**Kick-off: delivery robot for shop-floor totes**

Our factory customers pay people to walk parts between stores, cells and inspection. They want a material transfer delivery robot: a self-driving indoor carrier with two loading levels. A standing worker loads it, picks a stop on a touch screen, and it drives there and later returns to its dock.

**Load**
- One 594 x 396 x 280 mm VDA 4500 tote per level, 40 kg each, loaded from either side.
- Upper level no higher than 750 mm.

**Driving**
- 1.2 m/s, 5 degree ramps and 10 mm sills, fully loaded.
- Finds its way without tape or reflectors.
- Turns on the spot within a 1.0 m circle.
- Fully loaded from full speed, an emergency stop takes at most 0.6 m on the level and 1.3 m down the ramp. It holds on the ramp without power.
- The stop button meets IEC 60947-5-1.
- One person can push it aside, even with a flat battery.

**Size and mass**
- At most 850 long, 550 wide and 1,400 mm high.
- At most 85 kg empty.

**Energy**
- 10 hours per charge, driving half the time.
- It must fit our existing dock: two sprung contacts, 85 and 115 mm above the floor, 29.2 V, 6 A.
- The battery is changed with the robot standing on the floor.

**Business**
- 300 a year.
- Unit cost 6,000 euros; 80,000 euros for all tooling together.
- We are a sheet-metal shop with a small assembly hall. We have no budget for press tools, and two people with hand tools do final assembly.

Please bring a layout with the numbers behind it, and say plainly where a target is tight or missed.

**Design reasoning**

**Two totes in a narrow aisle**

The tote settles the plan. Laid across the robot, its 594 mm breaks the 550 mm width limit. Two in a row need 1,188 mm and break the length. So the totes lie lengthwise, one above the other, in a cabinet 654 long, 500 wide and 785 mm high, open on both sides. Its end walls leave 597 mm between their edges. The floor's top is at 271.5 mm and the shelf's at 662 mm.

To turn in a 1.0 m circle, the drive axle has to sit near the middle. The farthest point is then a rear cabinet corner, 354 back and 250 out, or 433 mm from the centre. That is a circle of 0.87 m.

**Keeping the drive wheels on the floor**

Two driven wheels with casters at one end would be the cheapest layout. But parts heaped in the rear half of a tote have their centre about 180 mm behind the axle. At 80 kg that is over 14 kg m, against under 2 kg m from the robot's own weight, so it tips. Heaped in the front half, they lie about 110 mm ahead of the axle. I need casters at both ends.

With four casters, rigid drive wheels fail too. When the front casters climb a 10 mm sill, the axle rises about 6 mm, and at the foot of a 5 degree ramp about 11 mm. The wheels would hang. So the frame stands on four casters, and each drive wheel trails on a sprung arm.

The arm pivots 140 mm ahead of the axle and swings 5 degrees each way, which gives 12 mm at the wheel. A spring on its tail, 216 mm from the pivot, presses with 129 N. That gives 129 x 216 / 140 = 199 N at the tyre, and about 240 N with the weight of wheel and arm, wherever the load lies. A rubber buffer ends the rise and a rubber washer the drop.

The casters are bought, rated 100 kg each. On an uneven floor one of them may take a whole end's load, which I estimate at 830 N, or 85 kg. The ramp and an emergency stop add to that; the full sum must show whether a stronger caster is needed.

**Torque, brakes and energy**

I plan on 65 kg empty, but adding up the pieces gives nearer 73 kg, so I size everything for 153 kg loaded. The ramp, with a rolling coefficient of 0.02, needs 1,501 x (0.087 + 0.020) = 161 N, or 6.9 N m at each 172 mm wheel. I choose hub motors of 7 N m rated and 18 N m peak. They need no gearbox or belt and leave the middle of the base free. Accelerating uphill at 0.5 m/s² takes 10.2 N m, within the peak.

Each hub has a spring-applied 10 N m brake. Together they give 20 / 0.086 = 233 N against a pull of 131 N on the ramp. On the level, brakes and rolling drag slow 153 kg at 1.7 m/s², so it stops in 0.42 m, or about 0.5 m with the delay. Down the ramp I estimate 1.1 m.

The electronics take 38 W, the brakes 4 W while held off, and traction 52 W. Driving half the time, that is 66 W. A 25.6 V, 30 Ah pack holds 768 Wh, which gives 11.6 h.

**A base of flat plates**

The frame suits our shop: a 4 mm S235 plate with two upright rails, 8 mm end ribs, 8 mm caster doublers and 5 mm pivot lugs, laser-cut and welded. Rails, ribs and lugs locate themselves by tabs in slots. Doublers, rails and ribs are there because a caster that strikes a sill bends the plate.

The battery hangs in a folded tunnel under the plate, between the arms, 33 mm above the floor. It slides out to the rear once the rear cover, the battery's plug and a strap are off. The casters must be turned straight first, because one turned inward stands in its way.

The arms are milled from 6061. A die casting would need its own mould for only 600 a year, and I want the tooling money elsewhere. The motor shaft bears up into a slot and a clamp closes it from below, so with the robot on blocks and the motor's leads unplugged and out of their clips, a wheel drops out after four screws. Flanged bronze bushes run on a ground sleeve. The tyre's middle is 54 mm outside the arm's, so 240 N makes 13 N m. Over bushes 27 mm apart that is 480 N each, or 1.6 MPa.

A laser scanner finds the way from the walls. On the roof it would look over low obstacles, so it looks out through a 27 mm slot between base and deck. Six thin posts carry the deck across the slot. One depth camera looks down ahead, a second camera watches the floor close to the front, and an ultrasonic sensor sits above that one.

**Where the tooling money goes**

Injection moulds for base covers 483 mm wide would swallow the budget. Front shell, rear shell, side panels and deck cover are therefore vacuum formed from ABS and trimmed. Steel guards round the wheels back the seams and take the screws. The head is another matter: it needs bosses, towers and ribs that forming can't give, so the head's bezel and shell and the small camera pod are moulded. The column is an aluminium extrusion with screw ports and light channels in its section, which saves machining. Small sensor and contact holders are printed nylon, with no tools.

The cabinet is 1.2 mm steel with a 1.5 mm floor, folded and welded. In 2 mm throughout it would gain about 13 kg and take the robot past 85 kg. Three hat sections under the shelf carry the upper tote. Each takes 133 N over 650 mm, so 10,800 N mm on about 440 mm³, or 25 MPa.

**Stopping, pushing and wiring**

The stop button has two normally closed contacts, which drop two drive relays in series and the brake relay. A release button on the back of the head lifts the brakes for pushing, but only at a standstill. With a flat battery, a lever on each hub does it, reached under the skirt, and the robot won't start until both are back.

Motor leads leave through the hollow shafts, hang free for the arms' swing, and run in clips along the rails. Five leads go up to column and head. Two cross the laser slot at the front, in a post's shadow, and three at the far rear, where the scanner doesn't need to see. Only sensor and dock-contact leads move with a cover, and these have enough slack to draw it 150 mm off before unplugging.

**Order of assembly**

Welded frame, battery tunnel, arms, casters and wheel guards come first, then boards, computer and base harness. Scanner and top plate follow, then deck with column, head, and the welded cabinet. Battery and covers go on last, so fuses and plugs are reached by taking off covers alone, and the battery by undoing its strap as well. Once the welded, pressed and soldered groups are ready, two people can screw, plug, snap and glue the rest with hand tools.

**Check against the brief**

- Size: met, 765 x 500 x 1,255 mm of 850 x 550 x 1,400. Turning circle: met, 0.87 m.
- Mass: met by estimate, about 73 kg; to be weighed.
- Totes: met as drawn, but with only 3 mm of play in length, which the cabinet's welding tolerance must leave. A full 600 mm box doesn't fit. From a flat shelf 40 kg could slide off in a turn, so the shelf's edges stand up 17 mm along both open sides, like the cabinet floor's. Four screw heads stand 2.75 mm proud under the lower tote.
- Upper level: met, 662 mm, and 679 mm over its edge, against 750 mm.
- Touch screen: provided for, its middle 1,169 mm above the floor.
- Speed and ramp: met by calculation for short climbs, with 6.9 N m against a peak of 18. Long climbs aren't shown, as 6.9 of the rated 7 N m rests on estimated mass and drag. The motors' heating must be worked out, and stronger ones chosen if it is too high.
- Sills: partly missed. With the full load against an end wall, the robot can't start from rest against a 10 mm sill. It needs a run-up of up to about 0.6 m/s, to be tested. A sill struck at full speed may load a caster with up to about 5 kN, which is roughly where the frame yields. This needs a test before release. The controller must slow the robot to about 0.8 m/s before each sill on its map, which leaves a third over that run-up and cuts the blow to about 3.3 kN. That is still over three times the caster's rating, so its maker must confirm it, or a stronger one must go in. Stopped in front of a sill, the robot must back off and run up again. Neither is programmed yet. Stopped astride one, it has too little room for that: would our customers lay 5 degree wedges against their sills?
- Stopping: 0.5 and 1.1 m at a tyre friction of 0.6, to be tested. At 0.5 I expect about 1.55 m down the ramp, which misses. Stronger wheel springs must let the tyres carry the brakes' 233 N at 0.5 too; they have to be worked out so that they don't lift the empty robot off its casters. Holding on the ramp: met by calculation, with 233 N from the brakes and, nose down, about 235 N of tyre grip against 131 N.
- Navigation without marks: provided for, to be tested on site.
- Stop button: its panel hole follows the standard; the supplier's certificate is still to be obtained.
- Pushing by hand: provided for with and without power; the effort is to be tested.
- Run time: met by calculation on the level with a new pack, 11.6 h against 10. Ramps, starts and ageing must still be added, and a larger pack fitted if they take over 108 Wh. Driving without a pause it is 8.2 h.
- Dock contacts: met, strips centred at 85 and 115 mm, with a circuit for 29.2 V and 6 A.
- Battery change on the floor: met, casters straight.
- Unit cost and tooling: not costed. Quotes for parts, moulds, forming tools and extrusion die must be added up against 6,000 and 80,000 euros before release. Formed covers, milled arms and folded steel save tooling, and need no press tools.
- There is no bumper, and the scanner is an ordinary navigation unit. Sharing aisles with people needs its own risk assessment. Safety-rated scanners must cover every way it drives and drop the drive relays before it reaches anyone. They may take much of the 6,000 euros.

**Not to be let among people yet**

The model that follows still has the navigation scanner alone and the weaker springs. Both hold up release, and so do the sums, tests and quotes still open above, and your answer on the wedges.

design.py (build123d, millimetres) builds the pieces and their assembly, and ends with product, the parts list, where each made piece names the folder of its shop programs. Its other words: bodies: what moves as one, the first standing still; joins: how the copies of a body hold; joints: a tree, each at 0 in the pose drawn; stops: copies that meet at the end of a range; rolls: how it runs on the floor; springs: their two ends; cables: drawn only; order: each copy with the way it comes from, and how far; show: about six seconds of the product at work; along: threaded on before the wire is fixed; carries: the load of its use; yearly: how many are made in a year; spec: the ratings, loads, sizes and flows of such a product; drives: what moves each axis; tools: tool points with their payload. Part 1 of 4:

FILE: design.py
"""Material transfer delivery robot: a two-bay steel cabinet on a laser-guided base with two hub motors.

The front is -x and the robot's left side is -y. The origin lies on the floor under the drive axle.
"""

import math
from functools import cache

from build123d import *


UP = (Align.CENTER, Align.CENTER, Align.MIN)
DOWN = (Align.CENTER, Align.CENTER, Align.MAX)
CLEAR = {3: 3.4, 4: 4.5, 5: 5.5, 6: 6.6, 8: 9, 12: 13}  # ISO 273 clearance holes
PITCH = {3: 0.5, 4: 0.7, 5: 0.8, 6: 1, 8: 1.25, 12: 1.75}  # ISO 261 coarse threads
CLINCH_HOLE, CLINCH_BODY = {4: 5.4, 5: 6.4}, {4: 7.9, 5: 8.7}  # self-clinching nuts
TAP_DRILL = {3: 2.5, 4: 3.3, 5: 4.2, 6: 5, 8: 6.8}
LEAD_IN, THREAD_CHAMFER = 0.5, 1  # chamfers on turned and milled mouths and ends
RELIEF_D, RELIEF_L = {8: 6}, 3  # DIN 76 thread relief
BRACKET_T = 2  # all small steel brackets
BOSS_D, PILOT_D, PILOT_DEEP = 6, 2.3, 9.5  # bosses for 2.9 tapping screws

# Base covers
BASE_PLAN = (367.5, 241.5, 84)  # half length, half width and corner radius at the skirt's foot
STRAIGHT, SIDE_BOW, END_BOW = 115, 1300, 1300
SKIRT_Z, SKIRT_DRAFT, SHELL_T = 56, 3, 3
LEDGE_Z, LEDGE_IN, LEDGE_RISE = 174.5, 15, 1.5
SHOULDER_IN, RIM_IN, RIM_Z = 42, 52, 206
SEAM_X, SEAM_GAP, SEAM_SCREW = 98, 0.5, 7.5
SKIRT_SCREW_Z = (94, 160)
SENSOR_Z, SENSOR_W, SENSOR_H, SENSOR_T = 102, 72, 44, 1.5
SENSOR_LEDGE, SENSOR_LEDGE_H, SENSOR_BOSS_X = 5, 6, 26
LENS_HOLE, SONAR_HOLE, SONAR_PITCH, SONAR_UP = 20, 16.5, 26, 58
HOLDER_T, MODULE_BACK = 3, 13
MODULE_SCREWS, DOCK_CAMERA_UP = [(-13, 13), (13, -13)], 45
SONAR_SCREWS = [(-19, 44), (19, 44)]
CONTACT_Z, CONTACT_PITCH, CONTACT_L, CONTACT_W, CONTACT_T = 100, 30, 80, 12, 2
INSULATOR_W, INSULATOR_LOW, INSULATOR_HIGH, INSULATOR_T, STUD_X, STUD_D = 96, 28, 66, 4, 28, 4
SWITCH_Y, SWITCH_Z, SWITCH_D, INLET_D, PANEL_PLAY = 80, 156, 19, 16, 0.2
SWITCH_HOLE, SWITCH_SUNK = 24, 3.5  # in the rear shell
SWITCH_BRACKET, SWITCH_BRACKET_SCREW = (25, 44, 40), (17, 15)

# Frame
CHASSIS_T, CHASSIS_L, CHASSIS_W, CHASSIS_R = 4, 660, 332, 5
WHEEL_NOTCH_L, WHEEL_NOTCH_Y = 184, 152
EAR_Y, EAR_PLAY = {-1: (58, 72), 1: (58, 102)}, 0.6  # front and rear
CHASSIS_WINDOWS, CHASSIS_WINDOW_W = {-222: 80, -120: 60}, 110  # x and length; computer and battery close them
RAIL_Y, RAIL_H, RAIL_SLOPE_L, RAIL_TABS = 112, 40, 40, (-240, 0, 240)
RIB_AT, RIB_L, RIB_H, RIB_TABS, HEAVY_T = 320, 320, 18, (-70, 70), 8
DOUBLER_L, DOUBLER_TAPER = 104, 24
TAB_L, TAB_H, TAB_PLAY = 20, 3.5, 0.2
LUG_T, LUG_EDGE, LUG_R, LUG_TOP = 5, 18, 14, 26  # measured from the pivot
TOP_T, TOP_IN = 4, 47
SPACER_AT, SPACER_D, SPACER_TAP = (290, 92), 20, 20
MIDDLE_SPACER_AT = (-25, 138)  # ahead of the axle, where the arm passes under the screw's head with its buffer squeezed
POST_AF, POST_STUD, POST_TAP = 14, 16, 15
SKIRT_BRACKET_L, SKIRT_BRACKET_Z, SKIRT_BRACKET_H, SKIRT_BRACKET_LAND = 236, 70, 98, 16
SKIRT_FOOT, SKIRT_FOOT_Y, SKIRT_FOOT_SCREW, SKIRT_BRACKET_SCREWS = 19, (120, 166), 11, (127, 159)
GROMMET_HOLE, GROMMET_BORE, GROMMET_LIP, GROMMET_SLOT = 20, 15, 0.8, 7
FRONT_DROP, REAR_DROP = (-296, 118), (300, -58)  # the front one lies in a post's laser shadow
MOTOR_GROMMET, BATTERY_GROMMET = (-97, 87), (180, 92)
HARNESS_CLIP, LEAD_CLIP, WIRE_CLIP = 10, 8, 4  # the bores of the base's nylon P-clips
P_CLIP_W, P_CLIP_T, P_CLIP_LEG, P_CLIP_END, P_CLIP_SEAT, P_CLIP_BEND, P_CLIP_HOLE = 10, 1.2, 8, 5, 2.6, 1, 4.4
WAY_Y, HARNESS_CLIP_X, END_CLIP_X = 100, (-25, 72), 232  # the cable way along each rail
SHELL_CLIP, BIGHT_Y, BIGHT_Z = (31, 40), (18, 50), 82  # a shell's leads let it be drawn 150 off before they are unplugged

# Drive and suspension
WHEEL_D, TYRE_W, RIM_D, TRACK = 172, 45, 140, 360
SHAFT_D, SHAFT_FLAT, SHAFT_BORE, SHAFT_END_Y = 16, 7, 10, 106
BRAKE_D, BRAKE_L, BRAKE_END = 96, 15.5, 36
LEVER, LEVER_OUT, LEVER_SPINDLE, LEVER_SWING = (48, 16, 3), 40, 12, 50  # the brake's hand release
CASTER_AT, CASTER_D, CASTER_H, CASTER_TRAIL = (258, 136), 100, 124, 30
CASTER_W, CASTER_TREAD, STEM_D, STEM_L = 70, 24, 12, 30
# The frame stands on its four casters. Each drive wheel trails on a sprung arm, which lays it on the floor with 240 N wherever the load lies.
PIVOT_X, PIVOT_Z, PIVOT_HOLE = -140, 52, 10.2
SWING = 5  # degrees each way, 12 at the wheel; a 10 mm sill takes 4.1, the foot or crest of a 5 degree ramp 4.6
CARRIER_Y, CARRIER_W, CARRIER_TOP, CARRIER_R, CARRIER_EDGE_R, EYE = 126, 36, 105, 12, 3, 19
SADDLE_X, SADDLE_RISE, BACK_X = 35, 6, -60
TAIL_Z, TAIL_T, TAIL_ROOT_X, TAIL_END, TAIL_HOLE = 59, 12, (45, 55), 95, 20
SPRING_X, SPRING_D, SPRING_WIRE, SPRING_COILS, SPRING_FREE = 76, 30, 2.8, 7, 85
POCKET_D, POCKET_DEEP, COLLAR_D, COLLAR_H, ROD_D, ROD_TAP = 31, 3, 23, 5, 12, 21
STOP_WASHER_D, STOP_WASHER_T, REBOUND_T, REBOUND_BORE = 30, 1.5, 3, 11.5  # the rubber washer grips the rod
CLAMP_L, CLAMP_T, CLAMP_R, CLAMP_SCREW, CLAMP_TAP = 52, 11, 3, (17, 9), 17
BUSH_BORE, BUSH_D, BUSH_L, BUSH_FLANGE_D, BUSH_FLANGE_T, BUSH_PRESS = 20, 26, 15, 32, 3, 0.045  # ISO 2795 sintered bush, s7 in H7
PIVOT_PLAY, PIVOT_END_PLAY = 0.04, 0.4
BUFFER_X, BUFFER_TAP = -42, 20
BUFFER_D, BUFFER_D2, BUFFER_H, BUFFER_STUD, BUFFER_L, BUFFER_PLATE = 25, 21, 10, 6, 18, 2

# Supply, boards and sensors
BATTERY, BATTERY_X, BATTERY_PLAY, BATTERY_OUTLET = (340, 140, 85), -15, 1, (40, 106)  # its socket as y and z
TRAY_W, TRAY_LIP, TRAY_LIP_W, TRAY_SCREW, TRAY_NOTCH = 190, 25, 120, (112, 86), (32, 12)
TRAY_WINDOW, TRAY_WINDOW_X = (120, 90, 15), 75
STRAP_H, STRAP_FLANGE, STRAP_Z = 40, 12, 72
PAD_L, PAD_W, PAD_T, PAD_SQUEEZED = 130, 20, 6, 4
BOARD_T, BOARD_HOLE, BOARD_EDGE, STANDOFF_D, STANDOFF_L = 1.6, 3.2, 5, 4.2, 12
POWER_BOARD, POWER_X, FUSE_SUPPORT = (200, 160), 212, (50, 0)
CONTROL_BOARD, CONTROL_X = (80, 110), -40
XT60, XT30, VH3 = (15.5, 8.1, 24), (10.2, 5.2, 19), (11.8, 8.5, 16.5)  # mated plug and socket
XH3, XH4, XH5, XH16 = ((2.5 * poles + 2.4, 5.75, 10) for poles in (3, 4, 5, 16))
PH2, PH3, PH4 = ((2 * poles + 1.9, 4.5, 8) for poles in (2, 3, 4))
MICRO_FIT, MINI_FIT = (9.65, 7.4, 17.6), (9.6, 5.4, 23)
XT60_PITCH, XT60_HOLE, XT30_PITCH, XT30_HOLE, VH_PITCH, VH_HOLE = 7.2, 4.5, 5, 1.8, 3.96, 1.7
BATTERY_SOCKET, INLET_SOCKET, FUSE_AT, FUSE_PEG = (91, 0), (91, -35), (68, 0), 2.4
POWER_LINK, CONTROL_LINK = (-92, 0), (32, 0)
POWER_SOCKETS = {"left motor": (-55, -72), "right motor": (-55, 72), "contacts": (91, -20), "resistor": (-91, -36)}
SUPPLY_SOCKETS = {
    "head": (91, -66), "stop": (91, -50), "battery": (91, 20), "switch": (91, 38), "release": (77, -68),
    "left brake": (-39, -74), "right brake": (-39, 74), "computer": (-91, 36),
}
CONTROL_SOCKETS = {"serial": (-30, -36), "sonar": (-30, 36)}
RESISTOR, RESISTOR_X, RESISTOR_FOOT, RESISTOR_SCREW, RESISTOR_TAG = (27, 65, 24), 55, (47, 3.5), (18.5, 17.5), 44
COMPUTER, COMPUTER_X, COMPUTER_SCREW = (110, 130, 36), -215, (40, 71)
COMPUTER_PORTS = {  # front or rear end, y and height
    "head": (-1, 40, 14), "camera": (-1, 22, 14), "floor": (-1, 2, 14),
    "supply": (1, 36, 18), "laser": (1, 10, 18), "dock": (1, -14, 18), "controller": (1, -36, 24),
}
LASER_X, LASER_D, LASER_H, LASER_Z, LASER_SCREW = -265, 70, 55, 177, 20
LASER_BRACKET_W, LASER_BRACKET_IN, LASER_BRACKET_SCREW = 60, 40, (20, 56)

# Deck
DECK_PLAN = (341, 219, 68)
DECK_Z, DECK_H, DECK_DRAFT, DECK_EDGE = 270, 37, 3, 6
DECK_WALL, DECK_PLATE_T, DECK_PLATE_IN = 3.5, 3, 7
DECK_WINDOW, DECK_WINDOW_X = (160, 200, 20), 110
DECK_SCREW, FLOOR_SCREW = (320, 118), (288, 66)
FRONT_FLOOR_SCREW = (-270, 150)
HARNESS_X, HARNESS_Y, LANES = -318, 14, (11.6, 16.4)  # two leads lie side by side in each grommet and clip
RELEASE_LANE = (12.4, 3.6)  # the release button's lead lies under the left two
CLIP_X, CLIP_REACH, CLIP_T, CLIP_D = 255, 14.5, 1.4, 13
SLEEVE_D, SLEEVE_PLAY = 12, 0.5

# Cabinet
CABINET_X, CABINET_L, CABINET_W, CABINET_H, CABINET_R = -300, 654, 500, 785, 20
SHEET_T, FRONT_LEG, REAR_LEG, EDGE_H, EDGE_RETURN, SHELF_Z = 1.2, 37, 20, 18, 10, 662
FLOOR_T, SLOT_PLAY = 1.5, 0.4
HAT_W, HAT_H, HAT_FLANGE, HAT_Y = 30, 15, 12, (-125, 0, 125)
TIE_Y, TIE_Z = 76, (560, 960)

# Column
COLUMN_X, COLUMN_D, COLUMN_W, COLUMN_TOP = -336, 33, 208, 1065
COLUMN_FLAT, COLUMN_BOW, COLUMN_R, COLUMN_BACK_R = 58, 260, 8, 2
COLUMN_WALL, COLUMN_WEB, COLUMN_PAD_W = 3, 2, 14
PORTS, PORT_D, PORT_TAP = [(-324, 82), (-311.5, 58)], 11, 22
LIGHT_X, LIGHT_W = -316, 12
LIGHT_LIP, LIGHT_ROOM_W, LIGHT_ROOM_D, LIGHT_PLAY, DIFFUSER_T, DIFFUSER_END_PLAY = 1.5, 15, 8, 0.3, 1.2, 0.5
CAMERA_SCREW_Y, CAMERA_LEAD_UP, ACCESS_HOLE = 27, 10, 10

# Camera pod. Rows: how far proud, half width, bottom, top, lower corner radius
POD_ROWS = [(0, 57, 981, 1061, 30), (12, 55.5, 983, 1060.5, 29), (24, 50, 989, 1060, 26), (34, 40, 1001, 1059.5, 20), (40, 27, 1016, 1059, 10)]
POD_TOP_R, WINDOW, WINDOW_Z = 5, (42, 22, 4), 1035
POD_WALL, POD_FACE, WINDOW_T, WINDOW_LEDGE, POD_SCREW = 2.5, 3, 1.5, 3, (34, 1004)
CAMERA, CAMERA_EAR_T, CAMERA_TILT, CAMERA_BACK = (44, 16, 12), 3, 30, (11, 21.5)  # its back, up from the window's axis and proud
MOUNT, MOUNT_LOW, MOUNT_CHEEK_W, MOUNT_CHEEK_LOW = (64, 27, 3), 8, 10, 5
INSERT_D, INSERT_L, INSERT_BOSS_D = 4, 4, 7.5  # M3 heat-set inserts

# Head, measured from the middle of the glass: x across, y up the screen, z toward the user
HEAD_AT, HEAD_TILT = (-353, 0, 1169), 23.5
HEAD_W, HEAD_H, HEAD_R, HEAD_D, HEAD_TAPER, HEAD_EDGE = 280, 187, 24, 54, 5.5, 4
BEZEL_T, BEZEL_EDGE, VIEW_W, VIEW_H, VIEW_BEVEL = 3, 2.5, 232, 129, 4.5
HEAD_WALL, MOULD_DRAFT, HUMP_D, HUMP_TOP, HUMP_RAMP = 2.5, 1, 70, 70, 12
PRY_X, PRY_W, PRY_H = 30, 14, 0.6
RIB_T, RIB_Z, RIB_Y, RIB_X = 1, -20, 80, (50, 90)
SCREEN, SCREEN_SCREW, TOWER_AT, TOWER_BORE, TOWER_FLOOR = (246, 146, 7), (80, 80), (119, 45), 10.5, 3.5
SCREEN_BRACKET, SCREEN_PAD_X = (256, 170, 20), 96
DISPLAY_BOARD, DISPLAY_Y = (110, 66), -30
DISPLAY_PLUG_Y, DISPLAY_PLUG_H, ANTENNA_PLUG_X, FLAT_CABLE_X = -40, 12, 50, -20
SPEAKER_PLUG, LIGHT_PLUG = (36, -10), (36, -50)
STOP_Y, STOP_D, SPEAKER_AT, SPEAKER_D, SPEAKER_EAR = 45, 22, (70, 30), 50, 29  # IEC 60947-5-1 panel hole
RELEASE_AT = (86, -18)  # under the fingers of a hand that holds the head
HEAD_BRACKET_T, HEAD_BRACKET_W, HEAD_BRACKET_TOP, TONGUE_L = 5, 88, 25, 53
HEAD_SCREWS, TONGUE_SCREW_Y, TONGUE_SCREW_Z = (36, (0, 18)), 35, (1022, 1050)

# Levels and places that follow from the sizes
AXLE_Z = WHEEL_D / 2
CHASSIS_Z = CASTER_H
FLOOR_Z = CHASSIS_Z + CHASSIS_T
TOP_Z = RIM_Z - SHELL_T
UNDER_TOP_Z = TOP_Z - TOP_T
DECK_PLATE_Z = DECK_Z - DECK_WALL - DECK_PLATE_T
SPACER_L, POST_L = UNDER_TOP_Z - FLOOR_Z, DECK_PLATE_Z - TOP_Z
SADDLE_Z, CLAMP_Z = AXLE_Z - SADDLE_RISE, AXLE_Z - SHAFT_FLAT - CLAMP_T
SEAT_Z = TAIL_Z + TAIL_T - POCKET_DEEP
SPRING_L = CHASSIS_Z - SEAT_Z
ROD_Z = round(TAIL_Z - (SPRING_X + STOP_WASHER_D / 2 - PIVOT_X) * math.tan(math.radians(SWING))) - REBOUND_T
ROD_L = CHASSIS_Z - COLLAR_H - ROD_Z
RAIL_END = RIB_AT - HEAVY_T / 2
PIVOT_L = CARRIER_W + 2 * BUSH_FLANGE_T + PIVOT_END_PLAY
TRAY_DEEP = BATTERY[2] + PAD_SQUEEZED
TRAY_END = BATTERY[0] / 2 + PAD_SQUEEZED
STRAP_X = BATTERY_X + TRAY_END
BOARD_Z = CHASSIS_Z + STANDOFF_L
SOCKET_Z = BOARD_Z + BOARD_T
ROOF_Z = DECK_Z + CABINET_H
COLUMN_BACK = COLUMN_X + COLUMN_D
TONGUE_X = COLUMN_BACK - COLUMN_WALL
LIGHT_FLOOR_Y = COLUMN_W / 2 - LIGHT_LIP - LIGHT_ROOM_D
SCREEN_BRACKET_Z = -SCREEN[2] - PAD_SQUEEZED
TOWER_Z = SCREEN_BRACKET_Z - BRACKET_T
HUMP_FLOOR = HEAD_WALL - HUMP_D
BOSS_Z = HUMP_FLOOR + PILOT_DEEP


def pair(x, y):
    return [(x, -y), (x, y)]


def four(x, y):
    return pair(-x, y) + pair(x, y)


def shifted(points, x, y=0):
    return [(x + a, y + b) for a, b in points]


def tan(degrees):
    return math.tan(math.radians(degrees))


def board_holes(size):
    return four(size[0] / 2 - BOARD_EDGE, size[1] / 2 - BOARD_EDGE)


SPACERS = four(*SPACER_AT) + pair(*MIDDLE_SPACER_AT)
CASTERS = four(*CASTER_AT)
PIVOTS = pair(PIVOT_X, CARRIER_Y)
LUGS = [p for x, y in PIVOTS for p in shifted(pair(0, (PIVOT_L + LUG_T) / 2), x, y)]
SPRINGS = pair(SPRING_X, CARRIER_Y)
TRAY_SCREWS = shifted(four(*TRAY_SCREW), BATTERY_X)
STRAP_SCREWS = [(y, STRAP_Z) for _, y in pair(*TRAY_SCREW)]
POWER_FIXINGS = board_holes(POWER_BOARD) + pair(0, POWER_BOARD[1] / 2 - BOARD_EDGE) + [FUSE_SUPPORT]
POWER_HOLES = shifted(POWER_FIXINGS, POWER_X)
RESISTOR_SCREWS = shifted(four(*RESISTOR_SCREW), RESISTOR_X)
CONTROL_HOLES = shifted(board_holes(CONTROL_BOARD), CONTROL_X)
DISPLAY_HOLES = shifted(board_holes(DISPLAY_BOARD), 0, DISPLAY_Y)
COMPUTER_SCREWS = shifted(four(*COMPUTER_SCREW), COMPUTER_X)
LASER_BRACKET_SCREWS = shifted(four(*LASER_BRACKET_SCREW), LASER_X)
SKIRT_FOOT_X = SKIRT_BRACKET_L / 2 + SKIRT_FOOT_SCREW
SKIRT_SCREW_X = [x + off for x in (-SEAM_X, SEAM_X) for off in (-SEAM_SCREW, SEAM_SCREW)]
SKIRT_FOOT_SCREWS = [p for y in SKIRT_BRACKET_SCREWS for p in four(SKIRT_FOOT_X, y)]
CHASSIS_GROMMETS = [*pair(*MOTOR_GROMMET), BATTERY_GROMMET]
WAY_CLIPS = {
    HARNESS_CLIP: [p for x in HARNESS_CLIP_X for p in pair(x, WAY_Y)], LEAD_CLIP: [(END_CLIP_X, WAY_Y)],
    WIRE_CLIP: [(END_CLIP_X, -WAY_Y), (-END_CLIP_X, WAY_Y)],
}
WAY_SCREWS = {d: [(x, y - math.copysign(d / 2 + P_CLIP_LEG, y)) for x, y in places] for d, places in WAY_CLIPS.items()}
CLIPS = [*pair(-CLIP_X, HARNESS_Y), (0, -HARNESS_Y), (CLIP_X, -HARNESS_Y)]
CLIP_SCREWS = [(x, y + math.copysign(CLIP_REACH, y)) for x, y in CLIPS]
COLUMN_PORTS = [p for port in PORTS for p in pair(*port)]
COVER_SCREWS = pair(-DECK_SCREW[0], DECK_SCREW[1])
FLOOR_SCREWS = four(*FLOOR_SCREW) + pair(*DECK_SCREW) + pair(*FRONT_FLOOR_SCREW)
HARNESS_HOLES, DROPS = pair(HARNESS_X, HARNESS_Y), [FRONT_DROP, REAR_DROP]
TIES = [(y, z) for z in TIE_Z for y in (-TIE_Y, TIE_Y)]
TONGUE_SCREWS = [(y, z) for z in TONGUE_SCREW_Z for y in (-TONGUE_SCREW_Y, TONGUE_SCREW_Y)]
SHELL_BOSSES = [(x, y) for y in HEAD_SCREWS[1] for x in (-HEAD_SCREWS[0], HEAD_SCREWS[0])]
SPEAKERS = [(-SPEAKER_AT[0], SPEAKER_AT[1]), SPEAKER_AT]
SPEAKER_SCREWS = [p for x, y in SPEAKERS for p in shifted(pair(0, SPEAKER_EAR), x, y)]
STUDS = four(STUD_X, CONTACT_PITCH / 2)
HEAD = Plane(HEAD_AT, x_dir=(0, -1, 0), z_dir=Vector(-1, 0, tan(HEAD_TILT)))


def skirt_in(z):
    """How far the drafted skirt has drawn in at a height."""
    return (z - SKIRT_Z) * tan(SKIRT_DRAFT)


def end_wall(end, z, y=0):
    """The plane that touches the skirt's front (-1) or rear (1); its z points out and its y up."""
    radius = END_BOW - skirt_in(z)
    out = Vector(end * math.sqrt(radius**2 - y**2), y, 0)
    origin = out + Vector(end * (BASE_PLAN[0] - END_BOW), 0, z)
    return Plane(origin, x_dir=Vector(0, 0, 1).cross(out), z_dir=out.normalized() + Vector(0, 0, tan(SKIRT_DRAFT)))


def side_wall(x, side, z):
    """The plane of the skirt's left (-1) or right (1) side at a screw."""
    return Plane((x, side * (BASE_PLAN[1] - skirt_in(z)), z), x_dir=(-side, 0, 0), z_dir=(0, side, tan(SKIRT_DRAFT)))


def skirt_screws(x, sides=(-1, 1)):
    return [side_wall(x, side, z) for side in sides for z in SKIRT_SCREW_Z]


FRONT, REAR = end_wall(-1, SENSOR_Z), end_wall(1, CONTACT_Z)
SWITCH_WALLS = [end_wall(1, SWITCH_Z, y) for y in (SWITCH_Y, -SWITCH_Y)]
SWITCH, INLET = (wall.offset(-SWITCH_SUNK) for wall in SWITCH_WALLS)
SWITCH_FEET = [Plane((p.origin.X, p.origin.Y, FLOOR_Z), x_dir=(p.z_dir.X, p.z_dir.Y, 0)) for p in (SWITCH, INLET)]
SWITCH_FOOT_HOLES = pair(-SWITCH_BRACKET_SCREW[0], SWITCH_BRACKET_SCREW[1])
SWITCH_FOOT_SCREWS = [tuple(foot.from_local_coords(p))[:2] for foot in SWITCH_FEET for p in SWITCH_FOOT_HOLES]
DOCK_CAMERA_SCREWS = shifted(MODULE_SCREWS, 0, DOCK_CAMERA_UP)
INSULATOR_BOSSES = [*DOCK_CAMERA_SCREWS, SHELL_CLIP]
SONARS = [(-SONAR_PITCH / 2, SONAR_UP), (SONAR_PITCH / 2, SONAR_UP)]
SENSOR_BOSSES = [(-SENSOR_BOSS_X, 0), (SENSOR_BOSS_X, 0)]


# Sketches that several pieces share


def band(points, radii, thickness):
    """The section of a bent sheet: points are the corners of one face, the sheet lies to their left; radii are inner ones."""
    points = [Vector(p) for p in points]
    ways = [(b - a).normalized() for a, b in zip(points, points[1:])]
    lefts = [Vector(0, 0, 1).cross(way) for way in ways]
    mitres = [lefts[0], *((a + b) / (1 + a.dot(b)) for a, b in zip(lefts, lefts[1:])), lefts[-1]]
    others = [p + m * thickness for p, m in zip(points, mitres)]
    with BuildSketch() as section:
        with BuildLine():
            for corners, side in ((points, 1), (others, -1)):
                start = corners[0]
                for corner, radius, before, after in zip(corners[1:], radii, ways, ways[1:]):
                    outside = side * before.cross(after).Z > 0
                    reach = (radius + thickness * outside) * tan(before.get_angle(after) / 2)
                    Line(start, corner - before * reach)
                    start = corner + after * reach
                    TangentArc(corner - before * reach, start, tangent=before)
                Line(start, corners[-1])
            Line(points[0], others[0])
            Line(points[-1], others[-1])
        make_face()
    return section.sketch


def bowed_end(size, inset=0, start=0):
    """One end of the outline of base or deck, from x = start: straight, bowed side, corner, bowed end and back."""
    length, width, corner = size
    side, end = Vector(STRAIGHT, width - SIDE_BOW), Vector(length - END_BOW, 0)
    apart, from_side, from_end = (end - side).length, SIDE_BOW - corner, END_BOW - corner
    turn = math.degrees(math.acos((apart**2 + from_side**2 - from_end**2) / (2 * apart * from_side)))
    centre = side + (end - side).normalized().rotate(Axis.Z, -turn) * from_side
    first, second = (centre + (centre - c).normalized() * (corner - inset) for c in (side, end))
    with BuildLine() as outline:
        Line((start, width - inset), (STRAIGHT, width - inset))
        RadiusArc((STRAIGHT, width - inset), first, SIDE_BOW - inset)
        RadiusArc(first, second, corner - inset)
        mirror(about=Plane.XZ)
        RadiusArc(second, (second.X, -second.Y), END_BOW - inset)
    return outline.wire()


def plan(size, inset=0):
    """The whole outline of base or deck."""
    end = bowed_end(size, inset)
    with BuildSketch() as outline:
        with BuildLine():
            add(end)
            mirror(about=Plane.YZ)
        make_face()
    return outline.sketch


def circles(*groups):
    """Round holes, given as (diameter, places)."""
    with BuildSketch() as holes:
        for diameter, places in groups:
            with Locations(places):
                Circle(diameter / 2)
    return holes.sketch


def pierce(part, *groups, plane=Plane.XY, reach=2000):
    """The part with holes along the plane's normal, to both sides."""
    with BuildPart() as pierced:
        add(part)
        extrude(plane * circles(*groups), amount=reach, both=True, mode=Mode.SUBTRACT)
    return pierced.part


def drill_depth(d, depth):
    """How deep the point of the tap drill goes for a blind thread."""
    return round(depth + 3 * PITCH[d] + 0.3 * TAP_DRILL[d], 1)


def blind_thread(d, depth):
    """The room of a countersunk, blind tapped hole, downward from z = 0."""
    core, tip = TAP_DRILL[d] / 2, drill_depth(d, depth)
    with BuildPart() as room:
        with BuildSketch(Plane.XZ):
            Polygon(
                (0, 0), (0, -tip), (core, core / tan(59) - tip), (core, -depth), (d / 2, -depth), (d / 2, -LEAD_IN),
                (d / 2 + LEAD_IN, 0), align=None,
            )
        revolve(axis=Axis.Z)
    return room.part


# Frame


CHASSIS_TAPPED = {4: sum(WAY_SCREWS.values(), COMPUTER_SCREWS + RESISTOR_SCREWS + SWITCH_FOOT_SCREWS), 5: SKIRT_FOOT_SCREWS}
CHASSIS_CLINCHED = {STANDOFF_D: POWER_HOLES + CONTROL_HOLES, CLINCH_HOLE[5]: TRAY_SCREWS}


def make_chassis():
    """A flat plate, notched for the wheels. Two ears at each end back the shells; the rear ones carry main switch and charge inlet."""
    length, side, notch = CHASSIS_L / 2, CHASSIS_W / 2, WHEEL_NOTCH_L / 2
    tip = lambda y: (round(end_wall(1, FLOOR_Z, y).origin.X - SHELL_T - EAR_PLAY, 1), y)
    front, rear = (
        [(end * x, y) for x, y in [(notch, WHEEL_NOTCH_Y), (notch, side), (length, side), (length, outer), tip(outer), tip(inner), (length, inner)]]
        for end, (inner, outer) in EAR_Y.items()
    )
    half = front[::-1] + rear
    with BuildPart() as chassis:
        with BuildSketch() as plate:
            Polygon(*half[::-1], *[(x, -y) for x, y in half], align=None)
            fillet(plate.vertices(), CHASSIS_R)
            with Locations([p for x in RAIL_TABS for p in pair(x, RAIL_Y)]):
                Rectangle(TAB_L + TAB_PLAY, CHASSIS_T + TAB_PLAY, mode=Mode.SUBTRACT)
            with Locations([(x, y) for x in (-RIB_AT, RIB_AT) for y in RIB_TABS]):
                Rectangle(HEAVY_T + TAB_PLAY, TAB_L + TAB_PLAY, mode=Mode.SUBTRACT)
            with Locations(LUGS):
                Rectangle(TAB_L + TAB_PLAY, LUG_T + TAB_PLAY, mode=Mode.SUBTRACT)
            for x, window in CHASSIS_WINDOWS.items():
                with Locations((x, 0)):
                    RectangleRounded(window, CHASSIS_WINDOW_W, 3 * CHASSIS_R, mode=Mode.SUBTRACT)
        extrude(amount=CHASSIS_T)
    return pierce(
        chassis.part, (CLEAR[STEM_D], CASTERS), (CLEAR[8], SPACERS), (CLEAR[6], SPRINGS), (GROMMET_HOLE, CHASSIS_GROMMETS),
        *CHASSIS_CLINCHED.items(), *CHASSIS_TAPPED.items(),
    )


def web(half, tabs):
    """The outline of a plate that stands on y = 0, from the corners of one half, with its tabs in the chassis."""
    with BuildSketch() as outline:
        Polygon(*half, *[(-x, y) for x, y in half[::-1]], align=None)
        with Locations([(x, 0) for x in tabs]):
            Rectangle(TAB_L, TAB_H, align=(Align.CENTER, Align.MAX))
    return outline.sketch


def make_chassis_rail():
    """Runs from rib to rib, and takes the moment of a caster that strikes a sill."""
    with BuildPart() as rail:
        extrude(web([(RAIL_END, 0), (RAIL_END, RIB_H), (RAIL_END - RAIL_SLOPE_L, RAIL_H)], RAIL_TABS), amount=CHASSIS_T)
    return rail.part


RIB_TAPPED = {4: [(0, RIB_H / 2)]}


def make_chassis_rib():
    """Joins the doublers of one end, and carries the clip for that shell's leads."""
    with BuildPart() as rib:
        extrude(web([(RIB_L / 2, 0), (RIB_L / 2, HEAVY_T), (RAIL_Y + HEAVY_T, RIB_H)], RIB_TABS), amount=HEAVY_T)
    return pierce(rib.part, *RIB_TAPPED.items())


def make_caster_doubler():
    """Drawn about the stem. Welded to plate, rail and rib, it lets a caster take 5 kN from a sill before the frame yields."""
    end, inner, outer = RAIL_END - CASTER_AT[0], RAIL_Y + CHASSIS_T / 2 - CASTER_AT[1], RIB_L / 2 - CASTER_AT[1]
    with BuildPart() as doubler:
        with BuildSketch():
            Polygon((end - DOUBLER_L, inner), (end, inner), (end, outer), (end - DOUBLER_L + DOUBLER_TAPER, outer), align=None)
            Circle(CLEAR[STEM_D] / 2, mode=Mode.SUBTRACT)
        extrude(amount=HEAVY_T / 2, both=True)
    return doubler.part


def make_pivot_lug():
    """Hangs under the chassis, one on each side of an arm; the holes of a pair are drilled in line after welding."""
    top = CHASSIS_Z - PIVOT_Z
    with BuildPart() as lug:
        with BuildSketch() as outline:
            Polygon((-LUG_EDGE, -LUG_EDGE), (LUG_EDGE, -LUG_EDGE), (LUG_TOP, top), (-LUG_TOP, top), align=None)
            fillet(outline.vertices().group_by(Axis.Y)[0], LUG_R)
            with Locations((0, top)):
                Rectangle(TAB_L, TAB_H, align=(Align.CENTER, Align.MIN))
            Circle(PIVOT_HOLE / 2, mode=Mode.SUBTRACT)
        extrude(amount=LUG_T)
    return lug.part


TOP_TAPPED = {4: LASER_BRACKET_SCREWS}


def make_top_plate():
    """The leads from the deck are laid in from the edge, plugs and all, through two slots."""
    with BuildPart() as plate:
        with BuildSketch():
            add(plan(BASE_PLAN, TOP_IN))
            with Locations([(x + math.copysign(GROMMET_HOLE, x), y) for x, y in DROPS]):
                Rectangle(2 * GROMMET_HOLE, GROMMET_SLOT, mode=Mode.SUBTRACT)
        extrude(amount=TOP_T, dir=(0, 0, 1))
    return pierce(plate.part, (LASER_D + 2, [(LASER_X, 0)]), (GROMMET_HOLE, DROPS), (CLEAR[8], SPACERS), *TOP_TAPPED.items())


def pillar(diameter, length, d, depth):
    """Round bar, tapped at both ends."""
    with BuildPart() as bar:
        Cylinder(diameter / 2, length, align=UP)
        chamfer(bar.edges().filter_by(GeomType.CIRCLE), LEAD_IN)
        with Locations(bar.faces().filter_by(Axis.Z)):
            add(blind_thread(d, depth), mode=Mode.SUBTRACT)
    return bar.part


def make_spacer():
    return pillar(SPACER_D, SPACER_L, 8, SPACER_TAP)


def make_deck_post():
    """Hexagon bar: its M8 stud holds the top plate down, its M6 hole takes the deck."""
    with BuildPart() as post:
        with BuildSketch():
            RegularPolygon(POST_AF / 2, 6, major_radius=False)
        extrude(amount=POST_L)
        Cylinder(4, POST_STUD, align=DOWN)
        chamfer(post.edges().sort_by(Axis.Z)[0], THREAD_CHAMFER)
        Cylinder(4, RELIEF_L, align=DOWN, mode=Mode.SUBTRACT)
        Cylinder(RELIEF_D[8] / 2, RELIEF_L, align=DOWN)
        with Locations((0, 0, POST_L)):
            add(blind_thread(6, POST_TAP), mode=Mode.SUBTRACT)
    return post.part


SKIRT_BRACKET_FACE = side_wall(0, 1, SKIRT_BRACKET_Z).offset(-SHELL_T)


def make_skirt_bracket():
    """A guard round the drive wheel. Its wall backs the side panel and takes the screws of both seams; its cheeks stand on the chassis."""
    face, half, (inner, outer) = SKIRT_BRACKET_FACE, SKIRT_BRACKET_L / 2, SKIRT_FOOT_Y
    knee, land, top = FLOOR_Z + 3 * BRACKET_T, face.origin.Y - SKIRT_BRACKET_LAND, SKIRT_BRACKET_Z + SKIRT_BRACKET_H
    with BuildPart() as bracket:
        section = band([(half, -half - SKIRT_FOOT), (half, 0), (-half, 0), (-half, -half - SKIRT_FOOT)], [BRACKET_T] * 2, BRACKET_T)
        extrude(Plane(face.origin, x_dir=(1, 0, 0), z_dir=face.y_dir) * section, amount=SKIRT_BRACKET_H, dir=face.y_dir)
        with BuildSketch(Plane.YZ):
            Polygon(
                (inner, knee), (outer + 2 * BRACKET_T, knee), (outer + 2 * BRACKET_T, CHASSIS_Z), (land - BRACKET_T, SKIRT_BRACKET_Z - BRACKET_T),
                (BASE_PLAN[1], SKIRT_BRACKET_Z - BRACKET_T), (BASE_PLAN[1], top), (outer, top), (inner, FLOOR_Z + SKIRT_BRACKET_LAND), align=None,
            )
        extrude(amount=SKIRT_BRACKET_L, both=True, mode=Mode.INTERSECT)
        section = band([(half - BRACKET_T, knee), (half - BRACKET_T, FLOOR_Z), (half + SKIRT_FOOT, FLOOR_Z)], [BRACKET_T], BRACKET_T)
        feet = section + mirror(section, Plane.YZ, mode=Mode.PRIVATE)
        extrude(Plane.XZ.offset(-inner) * feet, amount=outer - inner, dir=(0, 1, 0))
        with Locations([place for x in SKIRT_SCREW_X for place in skirt_screws(x, [1])]):
            Hole(CLINCH_HOLE[4] / 2, 2 * SHELL_T)
    return pierce(bracket.part, (CLEAR[5], SKIRT_FOOT_SCREWS))


def panel_bracket(barrel):
    """Stands on an ear of the chassis behind a hole of the rear shell, so that no lead with battery voltage moves with the shell."""
    (foot, width, height), axis, lean = SWITCH_BRACKET, SWITCH.origin.Z - FLOOR_Z, tan(SKIRT_DRAFT)
    with BuildPart() as bracket:
        section = band([(-foot, 0), (axis * lean, 0), ((axis - height) * lean, height)], [BRACKET_T], BRACKET_T)
        extrude(Plane.XZ * section, amount=width / 2, both=True)
        with Locations(Plane((0, 0, axis), z_dir=(1, 0, lean))):
            Hole((barrel + PANEL_PLAY) / 2, 2 * BRACKET_T)
    return pierce(bracket.part, (CLEAR[4], SWITCH_FOOT_HOLES))


def make_switch_bracket():
    return panel_bracket(SWITCH_D)


def make_inlet_bracket():
    return panel_bracket(INLET_D)


def hat(inner, rise, reach, thickness):
    """A hat section that stands on y = 0: half the inner width, the inner height and half the width over its feet."""
    half = [(inner, rise), (inner, 0), (reach, 0)]
    return band([(-x, y) for x, y in half[::-1]] + half, [thickness] * 4, thickness)


def make_laser_bracket():
    """Drawn feet down; it hangs the other way up."""
    with BuildPart() as bracket:
        section = hat(LASER_BRACKET_IN, UNDER_TOP_Z - LASER_Z, LASER_BRACKET_SCREW[1] + 9, BRACKET_T)
        extrude(Plane.YZ * section, amount=LASER_BRACKET_W / 2, both=True)
    return pierce(bracket.part, (CLEAR[4], four(*LASER_BRACKET_SCREW)), (CLEAR[3], four(LASER_SCREW, LASER_SCREW)))


def make_battery_tray():
    """A tunnel under the chassis, drawn feet down. The battery slides in from the rear, up to the lip; two tabs take the strap."""
    end, wall, strap_z = BATTERY[0] / 2, BATTERY[1] / 2 + BATTERY_PLAY, CHASSIS_Z - STRAP_Z
    with BuildPart() as tray:
        extrude(Plane.YZ.offset(BRACKET_T - end) * hat(wall, TRAY_DEEP, TRAY_W / 2, BRACKET_T), amount=2 * end - BRACKET_T, dir=(1, 0, 0))
        lip = band([(-end, TRAY_DEEP - TRAY_LIP), (-end, TRAY_DEEP), (0, TRAY_DEEP)], [BRACKET_T], BRACKET_T)
        extrude(Plane.XZ * lip, amount=TRAY_LIP_W / 2, both=True)
        tab = band([(0, wall), (TRAY_END, wall), (TRAY_END, TRAY_W / 2)], [BRACKET_T], BRACKET_T)
        extrude(Plane.XY.offset(strap_z) * (tab + mirror(tab, Plane.XZ, mode=Mode.PRIVATE)), amount=STRAP_H / 2, dir=(0, 0, 1), both=True)
        with Locations((MOTOR_GROMMET[0] - BATTERY_X, 0)):  # the motors' leads rise here
            Box(TRAY_NOTCH[0], TRAY_W, TRAY_NOTCH[1], align=UP, mode=Mode.SUBTRACT)
        with BuildSketch(Plane.XY.offset(TRAY_DEEP)):
            with Locations((-TRAY_WINDOW_X, 0), (TRAY_WINDOW_X, 0)):
                RectangleRounded(*TRAY_WINDOW)
        extrude(amount=BRACKET_T, mode=Mode.SUBTRACT)
        with Locations(Plane.YZ.offset(TRAY_END)), Locations([(y, strap_z) for y, _ in STRAP_SCREWS]):
            Hole(CLINCH_HOLE[4] / 2, BRACKET_T)
    return pierce(tray.part, (CLEAR[5], four(*TRAY_SCREW)))


def make_battery_strap():
    """A channel across the tunnel's mouth; its foam pad presses the battery against the lip."""
    edge = STRAP_H / 2
    with BuildPart() as strap:
        section = band([(-edge, STRAP_FLANGE), (-edge, 0), (edge, 0), (edge, STRAP_FLANGE)], [BRACKET_T] * 2, BRACKET_T)
        extrude(Plane.YZ * section, amount=TRAY_W / 2, both=True)
    return pierce(strap.part, (CLEAR[4], [(y, 0) for y, _ in STRAP_SCREWS]))


def make_foam_pad():
    with BuildPart() as pad:
        with BuildSketch():
            RectangleRounded(PAD_W, PAD_L, 3)
        extrude(amount=PAD_T)
    return pad.part


# Suspension


def carrier_outline():
    """A trailing arm from the side, as x and height: the eye round the pivot, the saddle over the axle, the tail under the spring."""
    nose, keel, tail_top = PIVOT_X - EYE, PIVOT_Z - EYE, TAIL_Z + TAIL_T
    with BuildSketch() as outline:
        Polygon(
            (nose, keel), (PIVOT_X + EYE, keel), (-SADDLE_X, SADDLE_Z), (SADDLE_X, SADDLE_Z), (TAIL_ROOT_X[0], TAIL_Z), (TAIL_END, TAIL_Z),
            (TAIL_END, tail_top), (TAIL_ROOT_X[1], tail_top), (SADDLE_X, CARRIER_TOP), (BACK_X, CARRIER_TOP), (nose, PIVOT_Z + EYE), align=None,
        )
        corners = outline.vertices().sort_by(Axis.X)
        fillet(corners[:-2], CARRIER_R)
        fillet(corners[-2:], CARRIER_EDGE_R)
    return outline.sketch


CARRIER_TAPPED = [  # the mouth of each M6 thread, and its depth
    *[(Plane((x, SADDLE_Z, z), z_dir=(0, -1, 0)), CLAMP_TAP) for x, z in four(*CLAMP_SCREW)],
    (Plane((BUFFER_X, CARRIER_TOP, 0), z_dir=(0, 1, 0)), BUFFER_TAP),
]
TAIL_FACE = Plane((SPRING_X, TAIL_Z + TAIL_T, 0), z_dir=(0, 1, 0))


def make_wheel_carrier():
    """The arm, drawn lying on its side. The motor's shaft bears up into a slot, and drops out of it when the clamp is off."""
    with BuildPart() as carrier:
        with BuildSketch() as side:
            add(carrier_outline())
            with Locations((0, AXLE_Z)):
                Circle(SHAFT_D / 2, mode=Mode.SUBTRACT)
                Rectangle(SHAFT_D, SHAFT_D, align=(Align.CENTER, Align.MAX), mode=Mode.SUBTRACT)
            chamfer(side.vertices().filter_by(lambda v: abs(v.X) < SHAFT_D and v.Y < SADDLE_Z + LEAD_IN), LEAD_IN)
            with Locations((PIVOT_X, PIVOT_Z)):
                Circle(BUSH_D / 2, mode=Mode.SUBTRACT)
        extrude(amount=CARRIER_W / 2, both=True)
        chamfer(carrier.edges().filter_by(GeomType.CIRCLE).filter_by(lambda e: e.is_closed), LEAD_IN)
        for mouth, depth in CARRIER_TAPPED:
            with Locations(mouth):
                add(blind_thread(6, depth), mode=Mode.SUBTRACT)
        with Locations(TAIL_FACE):
            Cylinder(POCKET_D / 2, 2 * POCKET_DEEP, mode=Mode.SUBTRACT)
            Hole(TAIL_HOLE / 2, TAIL_T)
    return carrier.part


def make_wheel_spring():
    """4.4 N/mm; it presses with 129 N as fitted, and still with 45 N when the wheel hangs."""
    return ring(SPRING_D, SPRING_D - 2 * SPRING_WIRE, SPRING_L)


def make_spring_rod():
    """Hangs from the chassis through spring and tail; the washers at its foot end the wheel's drop."""
    return pillar(ROD_D, ROD_L, 6, ROD_TAP)


def make_spring_collar():
    """Clamped between rod and chassis, it centres the spring's upper end."""
    return ring(COLLAR_D, CLEAR[6], COLLAR_H)


def make_pivot_sleeve():
    """Ground; the pivot's screw clamps it between the lugs, and the arm's bushes run on it."""
    with BuildPart() as sleeve:
        Cylinder((BUSH_BORE - PIVOT_PLAY) / 2, PIVOT_L)
        Hole(PIVOT_HOLE / 2)
        chamfer(sleeve.edges().filter_by(GeomType.CIRCLE), LEAD_IN)
    return sleeve.part


def make_axle_clamp():
    """Bears on the shaft's flat, 1 mm clear of the saddle; its screws, at 4 N m, hold the shaft against 80 N m."""
    with BuildPart() as clamp:
        with BuildSketch():
            RectangleRounded(CLAMP_L, CARRIER_W, CLAMP_R)
        extrude(amount=CLAMP_T)
    return pierce(clamp.part, (CLEAR[6], four(*CLAMP_SCREW)))


def ring(outer, inner, height):
    with BuildPart() as tube:
        with BuildSketch():
            Circle(outer / 2)
            Circle(inner / 2, mode=Mode.SUBTRACT)
        extrude(amount=height)
    return tube.part


# Base covers


def skirt_corners(foot=SKIRT_Z, rim=RIM_IN):
    """The outer face of the base covers, as (y, z): skirt, ledge, shoulder, rim."""
    steps = [(skirt_in(foot), foot), (skirt_in(LEDGE_Z), LEDGE_Z), (LEDGE_IN, LEDGE_Z + LEDGE_RISE), (SHOULDER_IN, RIM_Z), (rim, RIM_Z)]
    return [(BASE_PLAN[1] - inset, z) for inset, z in steps]


SKIRT_RADII = [3, 3, 5]


@cache
def end_shell(end):
    """The formed cover of the front (-1) or rear (1). Its rim lies on the top plate; with four side screws out, it slides off."""
    start = SEAM_X + SEAM_GAP / 2
    section = Plane.YZ.offset(start) * band(skirt_corners(), SKIRT_RADII, SHELL_T)
    with BuildPart() as shell:
        sweep(section, path=bowed_end(BASE_PLAN, start=start), is_frenet=False)
        with Locations(skirt_screws(SEAM_X + SEAM_SCREW)):
            Hole(CLEAR[4] / 2, 2 * SHELL_T)
        if end < 0:
            mirror(about=Plane.YZ, mode=Mode.REPLACE)
    return shell.part


FRONT_HOLES = [(LENS_HOLE, [(0, 0)]), (SONAR_HOLE, SONARS), (BOSS_D + 0.5, SENSOR_BOSSES)]
REAR_HOLES = [
    (REAR, CLEAR[4], STUDS), (REAR, LENS_HOLE, [(0, DOCK_CAMERA_UP)]), (REAR, BOSS_D + 0.5, INSULATOR_BOSSES),
    *[(wall, SWITCH_HOLE, [(0, 0)]) for wall in SWITCH_WALLS],
]


def make_front_shell():
    return pierce(end_shell(-1), *FRONT_HOLES, plane=FRONT, reach=2 * SHELL_T)


def make_rear_shell():
    shell = end_shell(1)
    for plane, diameter, places in REAR_HOLES:
        shell = pierce(shell, (diameter, places), plane=plane, reach=2 * SHELL_T)
    return shell


def make_side_panel():
    """Lies on the skirt bracket, beside a drive wheel."""
    with BuildPart() as panel:
        extrude(Plane.YZ * band(skirt_corners(), SKIRT_RADII, SHELL_T), amount=SEAM_X - SEAM_GAP / 2, both=True)
        with Locations(skirt_screws(SEAM_SCREW - SEAM_X, [1]) + skirt_screws(SEAM_X - SEAM_SCREW, [1])):
            Hole(CLEAR[4] / 2, 2 * SHELL_T)
    return panel.part


def wall_curve(z, depth=0):
    """What lies behind the bowed end of the skirt, or behind a face at a depth in it, in the end's own plane."""
    radius = END_BOW - skirt_in(z)
    with BuildPart() as behind:
        with BuildSketch(Plane.XZ):
            with Locations((0, -radius)):
                Circle(radius - depth)
        extrude(amount=100, both=True)
    return behind.part

def make_sensor_plate():
    """Two ledges guard the window of the floor camera."""
    with BuildPart() as plate:
        with BuildSketch(Plane.XY.offset(SENSOR_T)):
            RectangleRounded(SENSOR_W, SENSOR_H, 3)
        extrude(amount=-SHELL_T)
        with BuildSketch():
            with Locations(pair(0, (SENSOR_H - SENSOR_LEDGE_H) / 2)):
                SlotOverall(SENSOR_W, SENSOR_LEDGE_H)
        extrude(amount=SENSOR_LEDGE)
        fillet(plate.edges().group_by(Axis.Z)[-1], 1.5)
        add(wall_curve(SENSOR_Z), mode=Mode.SUBTRACT)
        Hole(LENS_HOLE / 2)
        with Locations(SENSOR_BOSSES):
            Cylinder(BOSS_D / 2, PILOT_DEEP - 1, align=DOWN)
            Cylinder(PILOT_D / 2, PILOT_DEEP - 1, align=DOWN, mode=Mode.SUBTRACT)
    return plate.part


def make_sensor_holder():
    """Behind the front shell; its two screws clamp the shell against the sensor plate."""
    top = SONAR_UP - SONAR_HOLE / 2 - 1
    with BuildPart() as holder:
        with BuildSketch(Plane.XY.offset(-SHELL_T)):
            with Locations((0, (top - SENSOR_H / 2) / 2)):
                RectangleRounded(SENSOR_W, top + SENSOR_H / 2, 4)
        extrude(amount=-HOLDER_T)
        with Locations([(x, y, -SHELL_T) for x, y in SENSOR_BOSSES]):
            Cylinder(BOSS_D / 2 + 2.5, PILOT_DEEP + 1 - SHELL_T, align=DOWN)
        with Locations([(x, y, -MODULE_BACK) for x, y in [*MODULE_SCREWS, *SONAR_SCREWS, SHELL_CLIP]]):
            Cylinder(BOSS_D / 2, MODULE_BACK - SHELL_T - 1, align=UP)
            Cylinder(PILOT_D / 2, MODULE_BACK, align=UP, mode=Mode.SUBTRACT)
        with Locations(SENSOR_BOSSES):
            Cylinder(BOSS_D / 2 + 0.25, PILOT_DEEP - 0.8, align=DOWN, mode=Mode.SUBTRACT)
            Hole(CLEAR[3] / 2, MODULE_BACK)
        Hole(LENS_HOLE / 2, MODULE_BACK)
        add(wall_curve(SENSOR_Z, SHELL_T), mode=Mode.INTERSECT)
    return holder.part


def make_contact_insulator():
    """A rib between the strips keeps them apart. Bosses reach through the shell for the dock camera and the leads' clip."""
    with BuildPart() as insulator:
        with BuildSketch(Plane.XY.offset(INSULATOR_T)):
            with Locations((0, -INSULATOR_LOW)):
                RectangleRounded(INSULATOR_W, INSULATOR_LOW + INSULATOR_HIGH, 8, align=(Align.CENTER, Align.MIN))
        extrude(amount=-INSULATOR_T - SHELL_T)
        fillet(insulator.edges().group_by(Axis.Z)[-1], 1.5)
        with BuildSketch(Plane.XY.offset(INSULATOR_T)):
            SlotOverall(CONTACT_L, 6)
        extrude(amount=CONTACT_T / 2)
        add(wall_curve(CONTACT_Z), mode=Mode.SUBTRACT)
        with Locations(INSULATOR_BOSSES):
            Cylinder(BOSS_D / 2, MODULE_BACK, align=DOWN)
        with Locations([(x, y, -MODULE_BACK) for x, y in INSULATOR_BOSSES]):
            Cylinder(PILOT_D / 2, PILOT_DEEP, align=UP, mode=Mode.SUBTRACT)
    return pierce(insulator.part, (CLEAR[4], STUDS), (LENS_HOLE, [(0, DOCK_CAMERA_UP)]))


def make_charging_strip():
    with BuildPart() as strip:
        with BuildSketch():
            SlotOverall(CONTACT_L, CONTACT_W)
        extrude(amount=CONTACT_T)
    return pierce(strip.part, (STUD_D, [(-STUD_X, 0), (STUD_X, 0)]))


# Deck


DECK_NUTS = FLOOR_SCREWS + COVER_SCREWS + CLIP_SCREWS
DECK_COVER_HOLES = [
    (CLEAR[5] + 0.5, COVER_SCREWS), (SLEEVE_D + SLEEVE_PLAY, COLUMN_PORTS + FLOOR_SCREWS + CLIP_SCREWS), (14, SPACERS),
    (GROMMET_HOLE + 2.5, HARNESS_HOLES),
]


def make_deck_plate():
    with BuildPart() as plate:
        extrude(plan(DECK_PLAN, DECK_PLATE_IN), amount=DECK_PLATE_T, dir=(0, 0, 1))
        with BuildSketch():
            with Locations((-DECK_WINDOW_X, 0), (DECK_WINDOW_X, 0)):
                RectangleRounded(*DECK_WINDOW)
        extrude(amount=DECK_PLATE_T, mode=Mode.SUBTRACT)
    return pierce(plate.part, (CLINCH_HOLE[5], DECK_NUTS), (CLEAR[6], SPACERS + COLUMN_PORTS), (GROMMET_HOLE, HARNESS_HOLES))


def deck_body(wall=0, below=0):
    """The deck's outer shape, or the room in it; the top face lies on z = 0."""
    foot = Plane.XY.offset(-DECK_H - below) * plan(DECK_PLAN, wall - below * tan(DECK_DRAFT))
    with BuildPart() as body:
        extrude(foot, amount=DECK_H + below - wall, dir=(0, 0, 1), taper=DECK_DRAFT)
        fillet(body.edges().group_by(Axis.Z)[-1], DECK_EDGE - wall)
    return body.part


def make_deck_cover():
    with BuildPart() as cover:
        add(deck_body())
        add(deck_body(DECK_WALL, 1), mode=Mode.SUBTRACT)
    return pierce(cover.part, *DECK_COVER_HOLES)


def make_deck_sleeve():
    """Lies in the deck cover, so that the screws of column and cabinet clamp metal only."""
    return ring(SLEEVE_D, CLEAR[6], DECK_WALL)


# Cabinet


def cabinet_wall(x, leg, radius):
    """An end wall at x. Its legs are folded in, so that no raw edge faces a hand, and are slotted for floor, shelf and roof."""
    y, edge = math.copysign(CABINET_W / 2, leg), x + leg
    inner = y - math.copysign(EDGE_RETURN, leg)
    slots = [(0, FLOOR_T + SLOT_PLAY), (SHELF_Z - DECK_Z - SHEET_T, SHEET_T + SLOT_PLAY), (CABINET_H - SHEET_T, SHEET_T)]
    with BuildPart() as wall:
        section = band([(edge, inner), (edge, y), (x, y), (x, -y), (edge, -y), (edge, -inner)], [SHEET_T, radius, radius, SHEET_T], SHEET_T)
        extrude(section, amount=CABINET_H, dir=(0, 0, 1))
        for z, height in slots:
            with Locations((edge, 0, z)):
                Box(6 * SHEET_T, CABINET_W, height, align=UP, mode=Mode.SUBTRACT)
    return wall.part


def make_front_wall():
    """With holes for the screws into the column, and for the key that takes the camera pod off."""
    wall = cabinet_wall(CABINET_X, FRONT_LEG, CABINET_R - SHEET_T)
    return pierce(wall, (CLEAR[5] + 1, shifted(TIES, 0, -DECK_Z)), (ACCESS_HOLE, shifted(POD_SCREWS, 0, -DECK_Z)), plane=Plane.YZ)


def make_rear_wall():
    return cabinet_wall(CABINET_X + CABINET_L, -REAR_LEG, SHEET_T)


def level(thickness):
    """The top lies on z = 0, and both open edges are folded down and back in."""
    first, last = CABINET_X + FRONT_LEG, CABINET_X + CABINET_L - REAR_LEG
    y, relief = CABINET_W / 2, 3 * thickness
    with BuildPart() as shelf:
        with BuildSketch() as top:
            with Locations((CABINET_X + CABINET_L / 2, 0)):
                Rectangle(CABINET_L - 2 * SHEET_T, CABINET_W - 2 * SHEET_T)
            fillet(top.vertices().group_by(Axis.X)[0], CABINET_R - SHEET_T)
            fillet(top.vertices().group_by(Axis.X)[-1], SHEET_T)
            with Locations(pair((first + last) / 2, y)):  # bend reliefs
                Rectangle(last - first + 2 * thickness, 2 * relief, mode=Mode.SUBTRACT)
        extrude(amount=-thickness)
        edge = [(y - EDGE_RETURN, -EDGE_H), (y, -EDGE_H), (y, 0)]
        section = band(edge + [(-a, z) for a, z in edge[::-1]], [thickness] * 4, thickness)
        extrude(Plane.YZ.offset(first) * section, amount=last - first, dir=(1, 0, 0))
    return shelf.part


def make_shelf():
    """Roof and middle shelf; the shelf lies the other way up, like the floor."""
    return level(SHEET_T)


def make_cabinet_floor():
    """It lies the other way up, so that its edges keep the goods in."""
    return pierce(level(FLOOR_T), (CLEAR[5] + 1, FLOOR_SCREWS))


def make_stiffener():
    with BuildPart() as stiffener:
        section = hat(HAT_W / 2 - SHEET_T, HAT_H - SHEET_T, HAT_W / 2 + HAT_FLANGE, SHEET_T)
        extrude(Plane.YZ * section, amount=CABINET_L / 2 - SHEET_T - SLOT_PLAY, both=True)
    return stiffener.part


# Column


def column_outline(wall=0):
    """The column's section, flat in front under the pod and bowed toward the edges; with a wall, the room in it."""
    with BuildSketch() as outline:
        with Locations((COLUMN_X + COLUMN_BOW, 0)):
            SlotCenterToCenter(2 * COLUMN_FLAT, 2 * (COLUMN_BOW - wall), rotation=90)
        with Locations((COLUMN_BACK - wall, 0)):
            Rectangle(2 * COLUMN_D, COLUMN_W - 2 * wall, align=(Align.MAX, Align.CENTER), mode=Mode.INTERSECT)
        fillet(outline.vertices().group_by(Axis.X)[1], COLUMN_R - wall)
        fillet(outline.vertices().group_by(Axis.X)[-1], max(COLUMN_BACK_R - wall, 1))
    return outline.sketch


def column_section():
    """Hollow extrusion with four screw ports, two webs, two pads toward the cabinet and a light channel in each edge."""
    with BuildSketch() as section:
        add(column_outline())
        add(column_outline(COLUMN_WALL), mode=Mode.SUBTRACT)
        with Locations(pair(COLUMN_BACK, TIE_Y)):
            RectangleRounded(2 * (CABINET_X - COLUMN_BACK) - 1, COLUMN_PAD_W, 1)
        with Locations(pair(CABINET_X - 1.5, TIE_Y)):
            RectangleRounded(3, COLUMN_PAD_W, 1)
        for side in (-1, 1):
            with Locations((LIGHT_X - LIGHT_ROOM_W / 2 - 2, side * (LIGHT_FLOOR_Y + COLUMN_W / 2 - 3) / 2)):
                Rectangle(COLUMN_BACK - 1 - LIGHT_X + LIGHT_ROOM_W / 2 + 2, COLUMN_W / 2 - LIGHT_FLOOR_Y + 1, align=(Align.MIN, Align.CENTER))
            with Locations((LIGHT_X, side * (LIGHT_FLOOR_Y + LIGHT_ROOM_D / 2))):
                Rectangle(LIGHT_ROOM_W, LIGHT_ROOM_D, mode=Mode.SUBTRACT)
            with Locations((LIGHT_X, side * COLUMN_W / 2)):
                Rectangle(LIGHT_W, 4 * LIGHT_LIP, mode=Mode.SUBTRACT)
        for (x, y), way in zip(PORTS, (-1, 1)):
            with Locations(pair(x, y)):
                Circle(PORT_D / 2)
            with Locations(pair(x + way * 5.5, y)):  # the web to the wall
                Rectangle(5 if way > 0 else 8, 5)
        with Locations(pair(*PORTS[1])):  # these webs steady the back wall beside the head's bracket
            Rectangle(PORTS[1][0] - COLUMN_X - 1, COLUMN_WEB, align=(Align.MAX, Align.CENTER))
        with Locations(COLUMN_PORTS):
            Circle(TAP_DRILL[6] / 2, mode=Mode.SUBTRACT)
    return section.sketch


POD_SCREWS = [(-POD_SCREW[0], POD_SCREW[1]), POD_SCREW]
POD_INSERTS = shifted(POD_SCREWS, 0, -WINDOW_Z)
CAMERA_SCREWS = [(-CAMERA_SCREW_Y, WINDOW_Z), (CAMERA_SCREW_Y, WINDOW_Z)]
COLUMN_FRONT_HOLES = [(CLEAR[3], POD_SCREWS), (GROMMET_HOLE, [(0, WINDOW_Z + CAMERA_LEAD_UP)])]
COLUMN_BACK_HOLES = [(ACCESS_HOLE, POD_SCREWS), (CLEAR[5], TONGUE_SCREWS)]
